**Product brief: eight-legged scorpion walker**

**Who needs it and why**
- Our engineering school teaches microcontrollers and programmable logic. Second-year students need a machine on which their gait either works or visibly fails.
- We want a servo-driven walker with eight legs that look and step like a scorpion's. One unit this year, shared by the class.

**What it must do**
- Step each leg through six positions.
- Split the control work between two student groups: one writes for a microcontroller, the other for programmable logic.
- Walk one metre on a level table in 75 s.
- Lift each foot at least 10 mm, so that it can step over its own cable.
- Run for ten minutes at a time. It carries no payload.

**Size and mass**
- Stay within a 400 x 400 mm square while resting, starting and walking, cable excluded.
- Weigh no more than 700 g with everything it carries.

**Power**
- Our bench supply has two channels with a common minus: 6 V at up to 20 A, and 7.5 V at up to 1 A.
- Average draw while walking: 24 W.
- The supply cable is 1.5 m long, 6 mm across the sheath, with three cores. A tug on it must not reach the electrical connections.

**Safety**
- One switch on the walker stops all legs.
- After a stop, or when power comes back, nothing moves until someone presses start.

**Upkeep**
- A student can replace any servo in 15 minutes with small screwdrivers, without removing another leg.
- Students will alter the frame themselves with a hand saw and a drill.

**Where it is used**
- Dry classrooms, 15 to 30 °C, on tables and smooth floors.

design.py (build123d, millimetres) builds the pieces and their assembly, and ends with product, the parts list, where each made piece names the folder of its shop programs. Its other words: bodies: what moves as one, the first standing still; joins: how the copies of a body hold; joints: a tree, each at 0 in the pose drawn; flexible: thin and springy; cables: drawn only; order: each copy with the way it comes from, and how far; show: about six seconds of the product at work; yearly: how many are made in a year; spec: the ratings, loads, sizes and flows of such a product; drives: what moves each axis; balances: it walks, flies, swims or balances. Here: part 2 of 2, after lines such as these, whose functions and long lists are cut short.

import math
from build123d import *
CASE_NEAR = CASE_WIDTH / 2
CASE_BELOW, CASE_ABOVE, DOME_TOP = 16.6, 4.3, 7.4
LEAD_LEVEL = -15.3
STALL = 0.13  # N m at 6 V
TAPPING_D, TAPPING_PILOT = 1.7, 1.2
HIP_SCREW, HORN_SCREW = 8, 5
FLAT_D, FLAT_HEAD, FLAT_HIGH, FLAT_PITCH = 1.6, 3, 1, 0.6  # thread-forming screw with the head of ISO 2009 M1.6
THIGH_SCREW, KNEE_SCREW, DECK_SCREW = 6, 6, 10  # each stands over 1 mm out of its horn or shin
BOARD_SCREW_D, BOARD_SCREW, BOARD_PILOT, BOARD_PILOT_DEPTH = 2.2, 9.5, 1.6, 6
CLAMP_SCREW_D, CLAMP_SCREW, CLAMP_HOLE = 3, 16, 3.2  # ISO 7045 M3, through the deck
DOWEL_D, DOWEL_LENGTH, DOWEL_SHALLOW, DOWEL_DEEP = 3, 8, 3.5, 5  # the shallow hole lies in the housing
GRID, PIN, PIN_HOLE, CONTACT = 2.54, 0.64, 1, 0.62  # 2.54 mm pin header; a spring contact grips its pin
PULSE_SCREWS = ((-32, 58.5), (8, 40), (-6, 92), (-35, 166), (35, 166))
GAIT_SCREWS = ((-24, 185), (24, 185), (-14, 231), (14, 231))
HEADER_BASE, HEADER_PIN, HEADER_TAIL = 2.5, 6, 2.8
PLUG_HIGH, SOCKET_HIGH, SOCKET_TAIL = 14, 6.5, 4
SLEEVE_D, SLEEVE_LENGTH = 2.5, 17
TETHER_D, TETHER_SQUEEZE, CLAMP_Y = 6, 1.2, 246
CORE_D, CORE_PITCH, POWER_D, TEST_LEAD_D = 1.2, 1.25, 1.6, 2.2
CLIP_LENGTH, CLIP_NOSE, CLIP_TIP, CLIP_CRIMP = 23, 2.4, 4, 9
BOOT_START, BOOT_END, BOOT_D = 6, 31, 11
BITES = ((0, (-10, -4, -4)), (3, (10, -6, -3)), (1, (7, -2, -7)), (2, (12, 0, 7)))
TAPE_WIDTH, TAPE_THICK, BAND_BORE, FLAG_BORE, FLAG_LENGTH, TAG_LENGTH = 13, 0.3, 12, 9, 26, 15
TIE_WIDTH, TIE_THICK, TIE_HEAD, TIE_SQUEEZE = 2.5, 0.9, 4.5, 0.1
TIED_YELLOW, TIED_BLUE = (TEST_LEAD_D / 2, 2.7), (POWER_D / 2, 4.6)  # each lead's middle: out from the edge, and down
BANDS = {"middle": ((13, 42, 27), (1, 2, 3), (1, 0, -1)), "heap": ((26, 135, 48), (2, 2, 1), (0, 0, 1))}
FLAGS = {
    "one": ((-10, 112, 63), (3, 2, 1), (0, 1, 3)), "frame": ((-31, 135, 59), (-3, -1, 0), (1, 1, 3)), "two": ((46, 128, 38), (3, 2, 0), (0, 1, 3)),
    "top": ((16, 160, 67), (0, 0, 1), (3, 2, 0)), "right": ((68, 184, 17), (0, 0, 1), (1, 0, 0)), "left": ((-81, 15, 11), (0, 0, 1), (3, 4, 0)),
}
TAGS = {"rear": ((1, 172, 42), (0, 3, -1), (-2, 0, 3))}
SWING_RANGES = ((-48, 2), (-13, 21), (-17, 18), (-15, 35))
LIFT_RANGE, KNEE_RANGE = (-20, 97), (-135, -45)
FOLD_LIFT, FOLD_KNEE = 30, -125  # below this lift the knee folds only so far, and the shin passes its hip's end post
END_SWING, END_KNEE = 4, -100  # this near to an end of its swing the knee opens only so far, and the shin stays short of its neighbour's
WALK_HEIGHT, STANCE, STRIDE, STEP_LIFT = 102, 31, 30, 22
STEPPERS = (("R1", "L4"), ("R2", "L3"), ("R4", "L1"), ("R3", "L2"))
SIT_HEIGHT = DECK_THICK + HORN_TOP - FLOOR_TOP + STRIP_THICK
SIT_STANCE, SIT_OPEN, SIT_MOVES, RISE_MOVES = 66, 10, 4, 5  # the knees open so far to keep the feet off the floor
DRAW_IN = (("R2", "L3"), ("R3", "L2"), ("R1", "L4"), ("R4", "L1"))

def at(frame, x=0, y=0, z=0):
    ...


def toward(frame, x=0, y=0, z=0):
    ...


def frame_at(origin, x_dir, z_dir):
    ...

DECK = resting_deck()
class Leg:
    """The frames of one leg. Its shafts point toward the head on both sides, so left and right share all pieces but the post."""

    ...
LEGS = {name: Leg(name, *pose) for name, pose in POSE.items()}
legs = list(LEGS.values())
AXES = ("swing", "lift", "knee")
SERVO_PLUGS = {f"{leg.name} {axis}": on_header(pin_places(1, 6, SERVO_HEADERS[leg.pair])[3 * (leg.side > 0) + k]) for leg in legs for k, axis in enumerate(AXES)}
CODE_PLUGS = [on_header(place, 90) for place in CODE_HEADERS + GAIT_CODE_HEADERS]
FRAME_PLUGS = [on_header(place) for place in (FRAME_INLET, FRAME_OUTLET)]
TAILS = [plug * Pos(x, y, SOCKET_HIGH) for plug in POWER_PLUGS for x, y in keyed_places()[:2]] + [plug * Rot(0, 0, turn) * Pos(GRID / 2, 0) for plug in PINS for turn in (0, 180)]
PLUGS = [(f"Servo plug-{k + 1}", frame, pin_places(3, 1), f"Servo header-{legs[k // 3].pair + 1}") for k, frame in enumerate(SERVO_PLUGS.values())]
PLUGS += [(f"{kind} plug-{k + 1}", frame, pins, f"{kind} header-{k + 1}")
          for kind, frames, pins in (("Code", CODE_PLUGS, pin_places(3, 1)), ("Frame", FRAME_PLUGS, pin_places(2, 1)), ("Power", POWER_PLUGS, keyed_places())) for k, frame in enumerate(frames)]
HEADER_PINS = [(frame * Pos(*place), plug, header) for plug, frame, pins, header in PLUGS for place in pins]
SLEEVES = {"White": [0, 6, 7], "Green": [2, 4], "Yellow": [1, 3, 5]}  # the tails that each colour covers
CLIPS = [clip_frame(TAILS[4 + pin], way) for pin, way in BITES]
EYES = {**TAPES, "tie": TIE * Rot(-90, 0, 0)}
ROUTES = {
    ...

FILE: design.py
    "R3 swing": [(27, 141, -37), (25, 127, -37), "deck", (38, 114, -23), (49, 100, -5), (46, 100, 11), (32, 99, 21), (8, 110, 26), (-8, 111, 30), (-25, 109, 34)],
    "R3 lift": [(100, 162, -26), (96, 171, -18), (74, 171, -7), "deck", (52, 164, 14), (34, 146, 24), (8, 126, 29), (-11, 116, 34), (-25, 112, 34)],
    "R3 knee": [(83, 158, 13), "deck", (52, 161, 24), (34, 166, 27), (10, 175, 25), (-8, 161, 27), (4, 142, 25), (12, 126, 26), (0, 117, 35), (-24, 115, 35)],
    "R4 swing": [(13, 229, -37), (7, 214, -37), "deck", (36, 200, -18), (50, 190, -4), (48, 176, 14), (26, 164, 24), (-3, 150, 29), (-25, 145, 35)],
    "R4 lift": [(89, 228, -28), (90, 235, -18), (70, 237, -10), (58, 217, -8), "deck", (48, 207, -10), (62, 184, 1), ("right", -2, 0, 1), (57, 181, 36), (38, 177, 50), (22, 171, 47), (-2, 156, 39), (-25, 148, 36)],
    "R4 knee": [(74, 229, 14), "hip", (61, 230, -9), "deck", (48, 204, -10), (67, 181, -3), ("right", 2, 0, 1), (61, 183, 43), (55, 166, 41), (43, 164, 22), (15, 159, 30), (-5, 155, 33), (-25, 150, 34)],
    "L1 swing": [(-25, 7, -36), (-23, 14, -32), "deck", (-29, 23, -14), (-50, 32, -14), (-57, 30, -1), (-57, 29, 5), (-52, 29, 36)],
    "L1 lift": [(-99, 4, -28), (-101, 14, -20), (-99, 20, -8), "deck", (-92, 21, 1), (-79, 15, 1), (-62, 16, -3), (-53, 24, 3), (-61, 28, 26), (-49, 38, 37)],
    "L1 knee": [(-88, -5, 20), "hip", (-84, 15, -4), "deck", (-73, 17, -10), (-61, 21, -9), (-61, 37, -12), (-67, 58, -10), (-55, 55, 21), (-46, 42, 34)],
    "L2 swing": [(-28, 57, -37), (-22, 71, -36), "deck", (-42, 90, -18), (-57, 82, -4), (-60, 63, 15), (-47, 64, 34)],
    "L2 lift": [(-97, 85, -27), (-91, 94, -19), (-68, 84, -11), (-62, 57, -9), "deck", (-64, 34, -7), (-74, 21, -7), ("left", 2, 0, 1), (-74, 26, 29), (-60, 45, 30), (-55, 67, 30), (-41, 69, 32)],
    "L2 knee": [(-89, 74, 11), "hip", (-77, 82, -8), "deck", (-67, 45, -8), (-73, 25, -10), (-80, 16, -5), ("left", -2, 0, 1), (-77, 24, 33), (-58, 48, 28), (-56, 72, 29), (-41, 73, 32)],
    "L3 swing": [(-27, 142, -37), (-24, 127, -37), "deck", (-40, 113, -16), (-52, 106, 0), (-56, 102, 25), (-42, 102, 32)],
    "L3 lift": [(-101, 159, -27), (-99, 168, -19), (-77, 171, -9), "deck", (-56, 162, 9), (-56, 133, 13), (-57, 108, 27), (-41, 105, 32)],
    "L3 knee": [(-69, 155, 14), "deck", (-52, 157, 22), (-30, 158, 24), (-7, 151, 23), (4, 134, 24), (-10, 121, 27), (-29, 124, 28), (-52, 125, 24), (-56, 114, 31), (-41, 107, 35)],
    "L4 swing": [(-13, 228, -37), (-8, 214, -37), "deck", (-36, 197, -18), (-48, 184, -2), (-48, 167, 20), (-37, 151, 38), (-35, 140, 34)],
    "L4 lift": [(-89, 227, -28), (-91, 237, -20), (-70, 239, -10), "deck", (-51, 211, -6), (-47, 188, 14), (-47, 163, 31), (-40, 146, 36)],
    "L4 knee": [(-70, 228, 15), "deck", (-52, 226, 34), (-32, 214, 26), (-8, 212, 24), (-4, 204, 38), (-23, 201, 42), (-44, 188, 30), (-45, 162, 37), (-38, 148, 36)],
    "code 1": [(-12, 34, 30), (-4, 50, 33), (4, 78, 29), (19, 90, 24), (28, 100, 13), (31, 112, 18), (32, 118, 30), ("two", 0, -2, 1), (55, 144, 39), (41, 160, 36), (19, 172, 30), (-1, 190, 41), (-13, 193, 33)],
    "code 2": [(-17, 64, 33), (-27, 65, 36), (-37, 78, 29), (-20, 93, 32), (-21, 101, 48), ("one", 0, -2, 1), (-2, 126, 67), (-14, 140, 67), (-11, 152, 54), ("rear", 0, 0, 1), (-6, 190, 36)],
    "code 3": [(-12, 101, 36), (-2, 100, 40), (8, 104, 37), (14, 118, 37), ("heap", 0, -2, 1), (31, 156, 53), (28, 174, 58), (4, 199, 44), ("top", 2, 0, 1), (21, 172, 84), (24, 190, 62), (14, 187, 45), (2, 191, 33)],
    "code 4": [(-10, 138, 32), (-1, 140, 37), (10, 150, 45), (14, 158, 56), ("top", -2, 0, 1), (9, 162, 82), (-3, 169, 77), (0, 181, 50), (3, 187, 36)],
    "frame": [(4, 165, 30), (-10, 164, 37), (-25, 158, 39), (-27, 150, 44), (-17, 142, 54), ("frame", 0, -3, 1), (-48, 130, 64), (-58, 136, 63), (-57, 149, 50), (-44, 167, 43), (-32, 188, 36)],
    "logic plus": [(-32, 30, 41), (-28, 59, 41), (-29, 100, 41), (-21, 130, 39), (0, 142, 35), (23, 128, 41), (37, 122, 39)],
    "logic minus": [(-35, 30, 40), (-30, 59, 38), (-28, 95, 39), (-20, 126, 35), (2, 133, 31), (23, 123, 41), (37, 118, 41)],
    "feed plus": [(45, 219, 45), (61, 206, 49), (80, 176, 47), (90, 146, 39), (86, 121, 32), (76, 108, 30)],
    "feed minus": [(46, 227, 43), (64, 224, 43), (87, 209, 37), (102, 185, 20), (88, 183, -14), (50, 178, -18), (18, 160, -14), (18, 130, -13), (28, 120, -10), ("tie", *TIED_BLUE, -1), (52, 88, -12), (70, 95, -24), (92, 99, -16), (99, 97, 4), (91, 98, 16), (81, 101, 21)],
    "red clips": [(-1, 67, 26), (-21, 47, 27), (-42, 25, 29), (-57, 20, 33), (-69, 29, 37), (-70, 51, 38), (-61, 68, 27), (-54, 80, 27), (-42, 83, 36), (-19, 77, 33), (18, 69, 23), (42, 71, 15), (58, 75, 7), (75, 81, -3)],
    "yellow clips": [(73, 86, -1), (87, 92, -2), (99, 98, -16), (105, 97, -42), (106, 88, -63), (105, 72, -76), (101, 56, -80), (92, 52, -73), (84, 68, -60), (68, 84, -46), (53, 85, -17), ("tie", *TIED_YELLOW, 1), (33, 118, -12), (42, 120, -29), (57, 109, -32), (67, 106, -13), (78, 105, 13), (78, 106, 36), (72, 105, 59), (61, 116, 70), (61, 128, 57), (76, 122, 43), (88, 115, 31)],
}


def port(body, frame, pitch, run):
    """Where a lead leaves a piece along the frame's z, its cores side by side along x."""
    return {"body": body, "at": frame.position, "way": toward(frame, z=1), "across": toward(frame, x=1), "pitch": pitch, "run": run}


def servo_port(body, case):
    return port(body, case * frame_at((1.5 - CASE_NEAR, 0, LEAD_LEVEL), (0, 1, 0), (-1, 0, 0)), CORE_PITCH, 3)


def plug_port(plug):
    return port("deck", plug * Pos(0, 0, HEADER_PIN), GRID, PLUG_HIGH - HEADER_PIN + 1)


def tail_port(k):
    return port("deck", TAILS[k] * Pos(0, 0, SOCKET_TAIL), 0, SLEEVE_LENGTH - SOCKET_TAIL + 1)


def clip_port(k):
    return port("deck", CLIPS[k] * Plane.YZ.offset(CLIP_CRIMP).location, 0, BOOT_END - CLIP_CRIMP + 1)


def centre_line(route, start, end, hip="deck"):
    """Stations [body, point, direction, pitch] from port to port."""
    line = [[start["body"], start["at"] + start["way"] * run, start["way"], start["pitch"]] for run in (0, start["run"])]
    body = start["body"]
    for entry in route:
        if entry in ("hip", "deck"):
            body = hip if entry == "hip" else entry
        elif entry[0] in EYES:
            name, x, y, way = entry
            line += [[body, at(EYES[name], x, y, side * way * TAPE_WIDTH / 2), toward(EYES[name], z=way), CORE_PITCH] for side in (-1, 1)]
        else:
            line.append([body, at(DECK, *entry), None, CORE_PITCH])
    line += [[end["body"], end["at"] + end["way"] * run, -end["way"], end["pitch"]] for run in (end["run"], 0)]
    for before, station, after in zip(line, line[1:], line[2:] + line[-1:]):
        if station[2] is None:
            chords = [chord.normalized() for chord in (station[1] - before[1], after[1] - station[1]) if chord.length]
            station[2] = sum(chords, Vector()).normalized()
    return line


def lead(route, start, end, colours, d, hip="deck"):
    """The cores of one flat lead. It twists evenly along its way, so that each core meets its own contact."""
    line, across = centre_line(route, start, end, hip), [start["across"]]
    for before, station in zip(line, line[1:]):
        a, b = before[2], station[2]
        across.append(across[-1] - (a + b) * (across[-1].dot(b) / (1 + a.dot(b))))
    twist = math.degrees(math.atan2(across[-1].cross(end["across"]).dot(line[-1][2]), across[-1].dot(end["across"])))
    shares = [min(max((k - 2) / (len(line) - 5), 0), 1) for k in range(len(line))]
    across = [side.rotate(Axis((0, 0, 0), station[2]), twist * share) for side, station, share in zip(across, line, shares)]
    return [{"d": d, "finish": colour + " rubber", "through": [[body, [round(v, 2) for v in point + side * (pitch * (k - (len(colours) - 1) / 2))], [round(v, 3) for v in way]]
                                                              for (body, point, way, pitch), side in zip(line, across)]} for k, colour in enumerate(colours)]


BLACK, RED, YELLOW, WHITE, ORANGE, BLUE, PINK = "#1a1616", "#d81e1e", "#f4c83c", "#f2eee8", "#e8794a", "#4a9be0", "#ea5560"
LEADS = {
    **{f"{leg.name} {axis}": (servo_port(f"{leg.name} {link}", case), plug_port(SERVO_PLUGS[f"{leg.name} {axis}"]), (BLACK, RED, YELLOW), CORE_D, f"{leg.name} hip")
       for leg in legs for axis, link, case in zip(AXES, ("hip", "hip", "shin"), (leg.hip, leg.lift_case, leg.knee_case))},
    **{f"code {pair + 1}": (plug_port(CODE_PLUGS[pair]), plug_port(CODE_PLUGS[pair + 4]), (WHITE, RED, BLACK), CORE_D) for pair in range(4)},
    "frame": (plug_port(FRAME_PLUGS[0]), plug_port(FRAME_PLUGS[1]), (RED, ORANGE), CORE_D),
    "logic plus": (tail_port(0), tail_port(7), (ORANGE,), POWER_D),
    "logic minus": (tail_port(1), tail_port(6), (ORANGE,), POWER_D),
    "feed plus": (tail_port(2), tail_port(4), (ORANGE,), POWER_D),
    "feed minus": (tail_port(3), tail_port(5), (BLUE,), POWER_D),
    "red clips": (clip_port(0), clip_port(1), (PINK,), TEST_LEAD_D),
    "yellow clips": (clip_port(2), clip_port(3), (YELLOW,), TEST_LEAD_D),
}

# ---------------------------------------------------------------- product


def copies(piece, each, index):
    """The names of the copies that the leg or board of that index has."""
    return [f"{piece}-{index * each + k + 1}" for k in range(each)]


def put(names, frame, x=0, y=0, z=0, travel=20):
    return {"put": names, "from": toward(frame, x, y, z), "travel": travel}


bodies, joints, drives, joins = {"deck": []}, [], [], []
order = [{"put": ["Deck-1"]}]
for n, leg in sorted(enumerate(legs), key=lambda item: -item[1].pair):
    floor, end_post, wall, block, thigh, shin, cross = (f"{piece}-{n + 1}" for piece in ("Hip floor", "Hip end post", "Hip wall", "Hip block", "Thigh", "Shin", "Cross horn"))
    post = f"{'Hip post' if leg.side > 0 else 'Left hip post'}-{leg.pair + 1}"
    cases, outputs, centres = (copies(piece, 3, n) for piece in ("Servo case", "Servo output", "Horn screw"))
    horns, knee_screws = copies("Straight horn", 2, n), copies("Knee screw", 2, n)
    dowels, hip_screws, thigh_screws, deck_screws = (copies(piece, 4, n) for piece in ("Dowel", "Hip screw", "Thigh screw", "Deck screw"))
    links = ["deck"] + [f"{leg.name} {link}" for link in ("hip", "thigh", "shin")]
    bodies["deck"] += [outputs[0], cross, centres[0], *deck_screws]
    bodies[links[1]] = [floor, post, end_post, wall, block, *dowels, *cases[:2], *hip_screws]
    bodies[links[2]] = [thigh, *outputs[1:], *horns, *centres[1:], *thigh_screws]
    bodies[links[3]] = [shin, cases[2], *knee_screws]
    knee = leg.shin_angle - leg.lift
    foremost, rearmost = SWING_RANGES[leg.pair]
    clear_swing = min(max(leg.swing, foremost + END_SWING), rearmost - END_SWING)
    # A folded knee opens before its thigh goes down, and a low thigh rises before its knee folds.
    # An open knee folds before its leg swings to an end, and a leg swings back from there before its knee opens
    first = {"swing": {"knee": min(END_KNEE - knee, 0)}, "lift": {"knee": max(FOLD_KNEE - knee, 0)},
             "knee": {"swing": clear_swing - leg.swing, "lift": max(FOLD_LIFT - leg.lift, 0)}}
    axes = (("swing", leg.hub, SWING_RANGES[leg.pair], leg.swing), ("lift", leg.thigh, LIFT_RANGE, leg.lift), ("knee", leg.knee_horn, KNEE_RANGE, knee))
    for k, (axis, frame, limits, now) in enumerate(axes):
        name = f"{leg.name} {axis}"
        after = {f"{leg.name} {other}": round(turn, 1) for other, turn in first[axis].items() if turn}
        joints.append({"name": name, "type": "hinge", "on": links[k], "moves": links[k + 1], "at": at(frame, z=DOME_TOP), "axis": toward(frame, z=leg.side),
                       "range": [round(limit - now, 1) for limit in limits], **({"after": after} if after else {})})
        # HS-55 at the 5.6 V that reach it: it stalls at 0.12 N m and keeps up a third of that. Walking at 610 g with its leads asks 0.035 N m at most.
        # The start asks more for 3 s: 0.075 as the nose comes down, 0.05 to rise, and 0.062 while the first feet are drawn in
        drives.append({"joint": name, "by": [cases[k], outputs[k]], "rated": 0.04, "peak": 0.12, "speed": 400})
    gluing = [{"put": [floor]}]
    for dowel, frame, (member, seat) in zip(dowels, leg.dowels(), ((post, floor), (end_post, floor), (wall, post), (block, wall))):
        joins += [[member, seat, "glue"], [dowel, seat, "glue"], [dowel, member, "glue"]]
        gluing += [put([dowel], frame, z=1), put([member], frame, z=1)]
    order += [
        put([cross], DECK, z=-1), put(deck_screws, DECK, z=1),
        {"group": links[1], "steps": [
            *gluing,
            # Each hip servo slides in across its shaft, so that its lead passes under the block or behind the end post
            put([cases[0], outputs[0]], leg.hip, y=-leg.side, travel=30), put(hip_screws[:2], leg.hip, z=1),
            put([cases[1], outputs[1]], leg.hip, z=1, travel=30), put(hip_screws[2:], leg.lift_case, z=1)]},
        put(["@" + links[1]], DECK, z=-1, travel=40), put([centres[0]], DECK, z=1),
        {"group": links[2], "steps": [{"put": [thigh]}, put(horns, leg.thigh, z=-1), put(thigh_screws, leg.thigh, z=1)]},
        put(["@" + links[2]], leg.thigh, z=1), put([centres[1]], leg.thigh, z=1),
        {"group": links[3], "steps": [{"put": [shin]}, put([cases[2], outputs[2]], leg.knee_case, z=1, travel=30), put(knee_screws, leg.knee_case, z=1)]},
        put(["@" + links[3]], leg.thigh, z=-1), put([centres[2]], leg.thigh, z=1),
    ]

HEADERS = {"Pulse board-1": [*copies("Servo header", 4, 0), *copies("Code header", 4, 0), "Frame header-1", "Power header-1", "Rail plug-1"],
           "Gait board-1": [*copies("Code header", 4, 1), "Frame header-2", "Power header-2", "Supply inlet-1", "Rail socket-1"]}
POSTS = len(PULSE_SCREWS + GAIT_SCREWS)
for board, headers in HEADERS.items():
    pins = {header: [f"Header pin-{k + 1}" for k, (_, _, owner) in enumerate(HEADER_PINS) if owner == header] for header in headers}
    joins += [[pin, board, "solder"] for header in headers for pin in pins[header] or [header]]
    order += [{"group": board[:-2], "steps": [{"put": [board]}, *[put([header, *pins[header]], DECK, z=1) for header in headers]]}]
# The boards are plugged together, and go onto the deck as one
order += [{"group": "boards", "steps": [{"put": ["@Pulse board"]}, put(["@Gait board"], DECK, y=1)]},
          put(copies("Spacer", POSTS, 0), DECK, z=1), put(["@boards"], DECK, z=1, travel=40), put(copies("Board screw", POSTS, 0), DECK, z=1),
          put(["Tether clamp-1"], DECK, z=1), put(copies("Clamp screw", 2, 0), DECK, z=1, travel=30),
          put(copies("Clamp washer", 2, 0), DECK, z=-1, travel=10), put(copies("Clamp nut", 2, 0), DECK, z=-1, travel=10)]
TAIL_OWNERS = copies("Power contact", 4, 0) + copies("Clip pin", 4, 0)
CONTACTS = {plug: TAIL_OWNERS[2 * k:2 * k + 2] for k, plug in enumerate(copies("Power plug", 2, 0) + copies("Pin plug", 2, 0))}
for plug, *_ in PLUGS:
    pins = [f"Header pin-{k + 1}" for k, (_, owner, _) in enumerate(HEADER_PINS) if owner == plug]
    joins += [[contact, pin, "press"] for contact, pin in zip(CONTACTS.get(plug, [plug] * len(pins)), pins)]
order += [put([plug, *CONTACTS.get(plug, [])], DECK, z=1) for plug in [name for name, *_ in PLUGS] + copies("Pin plug", 2, 0)]
SHRUNK = {tail: f"{colour} sleeve-{k + 1}" for colour, tails in SLEEVES.items() for k, tail in enumerate(tails)}
joins += [[sleeve, TAIL_OWNERS[tail], "crimp"] for tail, sleeve in SHRUNK.items()]
order += [put([sleeve], TAILS[tail], z=1) for tail, sleeve in SHRUNK.items()]
BOOTS = copies("Red boot", 2, 0) + copies("Yellow boot", 2, 0)
# Each pin plug and its two clips hang on their four leads. The two long ones, yellow and blue, are tied to the deck
joins += [[f"Crocodile clip-{k + 1}", f"Clip pin-{pin + 1}", "clamp"] for k, (pin, _) in enumerate(BITES)]
order += [put([f"Crocodile clip-{k + 1}", BOOTS[k]], CLIPS[k], x=1, travel=8) for k in (1, 3, 0, 2)]
order += [{"put": [f"Tape {kind}-{k + 1}"], "in_place": "wound"} for kind, tapes in (("band", BANDS), ("flag", FLAGS), ("tag", TAGS)) for k in range(len(tapes))]
joins += [["Lead tie-1", "Deck-1", "tie"]]
order += [{"put": ["Lead tie-1"], "in_place": "tied"}]

# The six positions of a leg: lift, swing forward, lower, and three pushes. In each of four beats two legs go through the first three,
STEP = [(STRIDE / 2, STEP_LIFT), (-STRIDE / 2, STEP_LIFT), (-STRIDE / 2, 0)]
PUSH_MOVES = len(STEP) * (len(STEPPERS) - 1)
CYCLE = STEP + [(STRIDE * ((k + 1) / PUSH_MOVES - 0.5), 0) for k in range(PUSH_MOVES)]


def gait(move):
    return {joint: value for beat, names in enumerate(STEPPERS) for name in names for joint, value in LEGS[name].step(*CYCLE[(move - beat * len(STEP)) % len(CYCLE)]).items()}


def each(move, names=LEGS, **how):
    return {joint: value for name in names for joint, value in move(LEGS[name], **how).items()}

def draw_in(names):
    """Two legs leave the floor, and come down where the gait begins."""
    up = each(Leg.step, names, raised=STEP_LIFT, stance=SIT_STANCE)
    down = {joint: value for joint, value in gait(-1).items() if joint in up}
    return [up, {joint: round(value + STEP_LIFT * joint.endswith("lift"), 1) for joint, value in down.items()}, down]


# The start: the walker lets its nose down and lies on its hips, and the legs swing to their places in the air.
# Eight feet come down and lift it without sliding. Then they are drawn in through the air, two at a time
START = [*[each(Leg.settle, share=(k + 1) / SIT_MOVES) for k in range(SIT_MOVES)], each(Leg.settle, share=1, opened=SIT_OPEN),
         each(Leg.step, stance=SIT_STANCE, height=SIT_HEIGHT, opened=SIT_OPEN),
         *[each(Leg.step, stance=SIT_STANCE, height=SIT_HEIGHT + (WALK_HEIGHT - SIT_HEIGHT) * k / RISE_MOVES) for k in range(RISE_MOVES + 1)],
         *[move for names in DRAW_IN for move in draw_in(names)]]
WALK = [gait(move) for move in range(3 * len(CYCLE) // 2)]
show = [{"move": move, "seconds": seconds, "steady": True} for moves, seconds in ((START, 0.14), (WALK, 0.2)) for move in moves]

SERVO = "Hitec HS-55 micro servo 4.8-6 V, 0.13 N m, nylon gears"
CLIP = "insulated crocodile clip 25 mm, 10 A"
HEADER, POWER_PLUG, PIN_PLUG = "pin header 2.54 mm, 3 A a pin", "solder plug 2.54 mm, 2 x 2, keyed by a blanked way, 3 A", "two-pin plug 2.54 mm with solder tails, 3 A"
FLAT_SCREW = f"slotted countersunk thread-forming screw for plastics {FLAT_D}"
HOUSING, METAL = {"material": "PBT-GF30", "finish": "black plastic"}, {"material": "brass C260", "finish": "brass"}


def flat_thread(length):
    return [{"male": True, "d": FLAT_D, "pitch": -FLAT_PITCH, "from": [0, 0, -FLAT_HIGH], "to": [0, 0, -length]}]


product = {
    "name": "Eight-legged servo walker",
    "yearly": 1,
    "pieces": {
        "Deck": {"folder": "deck", "material": "plywood", "finish": "maple"},
        "Thigh": {"folder": "thigh", "material": "plywood", "finish": "maple"},
        "Shin": {"folder": "shin", "material": "plywood", "finish": "maple"},
        **{f"Hip {member}": {"folder": "hip_" + member.replace(" ", "_"), "material": "spruce", "finish": "spruce"} for member in ("floor", "post", "end post", "wall", "block")},
        "Left hip post": {"folder": "left_hip_post", "material": "spruce", "finish": "spruce"},
        "Dowel": {"bought": f"beech dowel {DOWEL_D} x {DOWEL_LENGTH}", "material": "beech", "finish": "beech", "grams": 0.04},
        "Pulse board": {"folder": "pulse_board", "material": "FR4", "finish": "#e0bd5c plastic"},
        "Gait board": {"folder": "gait_board", "material": "FR4", "finish": "#9a9690 plastic"},
        "Servo case": {"bought": SERVO, "material": "PC", "finish": "#0b3aa8 plastic", "grams": 7.7},
        "Servo output": {"bought": SERVO, "material": "PA6", "finish": "white plastic", "grams": 0.3},
        "Cross horn": {"bought": "Hitec micro servo horn, four arms, 15-tooth spline", "material": "PA6", "finish": "white plastic", "grams": 0.4},
        "Straight horn": {"bought": "Hitec micro servo horn, two arms, 15-tooth spline", "material": "PA6", "finish": "white plastic", "grams": 0.25},
        "Horn screw": {"bought": f"TAPPING {TAPPING_D}x{HORN_SCREW}"},
        "Knee screw": {"bought": f"TAPPING {TAPPING_D}x{KNEE_SCREW}"},
        "Hip screw": {"bought": f"TAPPING {TAPPING_D}x{HIP_SCREW}"},
        "Board screw": {"bought": f"TAPPING {BOARD_SCREW_D}x{BOARD_SCREW}"},
        "Clamp screw": {"bought": f"ISO7045 M{CLAMP_SCREW_D}x{CLAMP_SCREW}"},
        "Clamp washer": {"bought": f"ISO7089 M{CLAMP_SCREW_D}"},
        "Clamp nut": {"bought": f"ISO10511 M{CLAMP_SCREW_D}"},
        "Thigh screw": {"bought": f"{FLAT_SCREW}x{THIGH_SCREW}", "material": "stainless steel 304", "finish": "stainless steel", "grams": 0.1, "threads": flat_thread(THIGH_SCREW)},
        "Deck screw": {"bought": f"{FLAT_SCREW}x{DECK_SCREW}", "material": "stainless steel 304", "finish": "stainless steel", "grams": 0.15, "threads": flat_thread(DECK_SCREW)},
        "Spacer": {"bought": "nylon spacer 5 x 2.7 x 3", "material": "PA6", "finish": "white plastic", "grams": 0.05},
        **{f"{kind} header": {"bought": HEADER, **HOUSING, "grams": grams} for kind, grams in (("Servo", 0.4), ("Code", 0.07), ("Frame", 0.1), ("Power", 0.1))},
        "Header pin": {"bought": HEADER, **METAL, "grams": 0.04},
        "Servo plug": {"bought": "servo plug 2.54 mm, 3-way, 3 A", **HOUSING, "grams": 0.4},
        "Code plug": {"bought": "crimp plug 2.54 mm, 3-way", **HOUSING, "grams": 0.4},
        "Frame plug": {"bought": "crimp plug 2.54 mm, 2-way, with polarising ribs", **HOUSING, "grams": 0.3},
        "Power plug": {"bought": POWER_PLUG, **HOUSING, "grams": 0.1},
        "Power contact": {"bought": POWER_PLUG, **METAL, "grams": 0.1},
        "Pin plug": {"bought": PIN_PLUG, **HOUSING, "grams": 0.05},
        "Clip pin": {"bought": PIN_PLUG, **METAL, "grams": 0.1},
        "Supply inlet": {"bought": "DC power inlet 6 V, Amass MR30PB-M, three poles, keyed, 15 A", **HOUSING, "grams": 1.2},
        "Rail plug": {"bought": "board connector Amass XT30PW-M, two poles, keyed, 15 A", **HOUSING, "grams": 1},
        "Rail socket": {"bought": "board connector Amass XT30PW-F, two poles, keyed, 15 A", **HOUSING, "grams": 1.2},
        "Tether clamp": {"bought": f"nylon cord grip, two-screw saddle clamp for {TETHER_D} mm cable", "material": "PA6", "finish": "white plastic", "grams": 0.8},
        "Lead tie": {"bought": f"nylon cable tie {TIE_WIDTH} x 100", "material": "PA6", "finish": "white plastic", "grams": 0.15, "flexible": True},
        **{f"{colour} sleeve": {"bought": f"heat-shrink tube 3.2 mm, {colour.lower()}", "material": "TPE", "finish": f"{shade} plastic", "grams": 0.05}
           for colour, shade in (("White", WHITE), ("Green", "#28b070"), ("Yellow", "#f6dc28"))},
        "Crocodile clip": {"bought": CLIP, "material": "steel DC01", "finish": "nickel", "grams": 1.5},
        "Red boot": {"bought": CLIP, "material": "TPE", "finish": "#ee2438 plastic", "grams": 1},
        "Yellow boot": {"bought": CLIP, "material": "TPE", "finish": "#f8cc3c plastic", "grams": 1},
        "Tape band": {"bought": "white tape 13 mm, cable tag", "material": "PVC", "finish": "white plastic", "grams": 0.2, "flexible": True},
        "Tape flag": {"bought": "white tape 13 mm, cable tag", "material": "PVC", "finish": "white plastic", "grams": 0.3, "flexible": True},
        "Tape tag": {"bought": "cream tape 13 mm, cable tag", "material": "PVC", "finish": "#f6ead0 plastic", "grams": 0.2, "flexible": True},
    },
    "bodies": bodies,
    "joins": joins,
    "joints": joints,
    "drives": drives,
    "balances": True,
    # Two channels of a bench supply, with a common minus: 6 V, 20 A for the servos and 7.5 V, 1 A for the logic. The tether, 1.5 m with
    # two cores of 1.5 mm2 and one of 0.25, is clamped to the deck's tail, and its cores loop slack to the gait board's keyed inlet; it is left out.
    # Servo rail, 6 V: a 10 A blade fuse, a transistor that blocks a reversed supply, the stop switch's transistor, the 15 A link (plus on its marked
    # contact) to the pulse board, and for each leg a resettable fuse (holds 1.5 A, trips at 3 A) ahead of its three 3 A outputs. Minus is never switched.
    # Each servo has its own driver and potentiometer, and one black, red and yellow lead; stalled at 6 V it takes 0.44 A, and all 24 take 10.6 A.
    # Tether and rail have 0.09 ohm: walking draws 3.6 A at 5.6 V, and with all 24 stalled 9 A flow and the servos keep 5.1 V.
    # Logic, 7.5 V, 0.26 A: a 0.5 A resettable fuse, a diode, and a 5 V regulator on each board. The pulse board's is fed through the orange and
    # blue pair, the two clip leads (red is plus), the orange pair and a diode of its own; swapped clips only trip the fuse.
    # The boards share their minus by the link, the yellow clip lead and the orange core of the frame lead, whose red core is the frame pulse.
    # Four three-bit code leads (black, red, white) go with it; each of the 13 signals has 1 kilohm in series.
    # The stop switch, at the rear edge, cuts the servo rail and the deck sinks onto its hips; there are no brakes or other sensors.
    # The rail stays dead when the switch goes back, or the supply comes on, until the start button latches it. The microcontroller reads
    "cables": [core for name, ends in LEADS.items() for core in lead(ROUTES[name], *ends)],
    "order": order,
    "show": show,
    "spec": {"grams": 550, "volts": 6, "watts": 24,  # mass and power are estimates
             "loads": [{"joint": f"L4 {axis}", "newton_metres": STALL} for axis in AXES]},
}
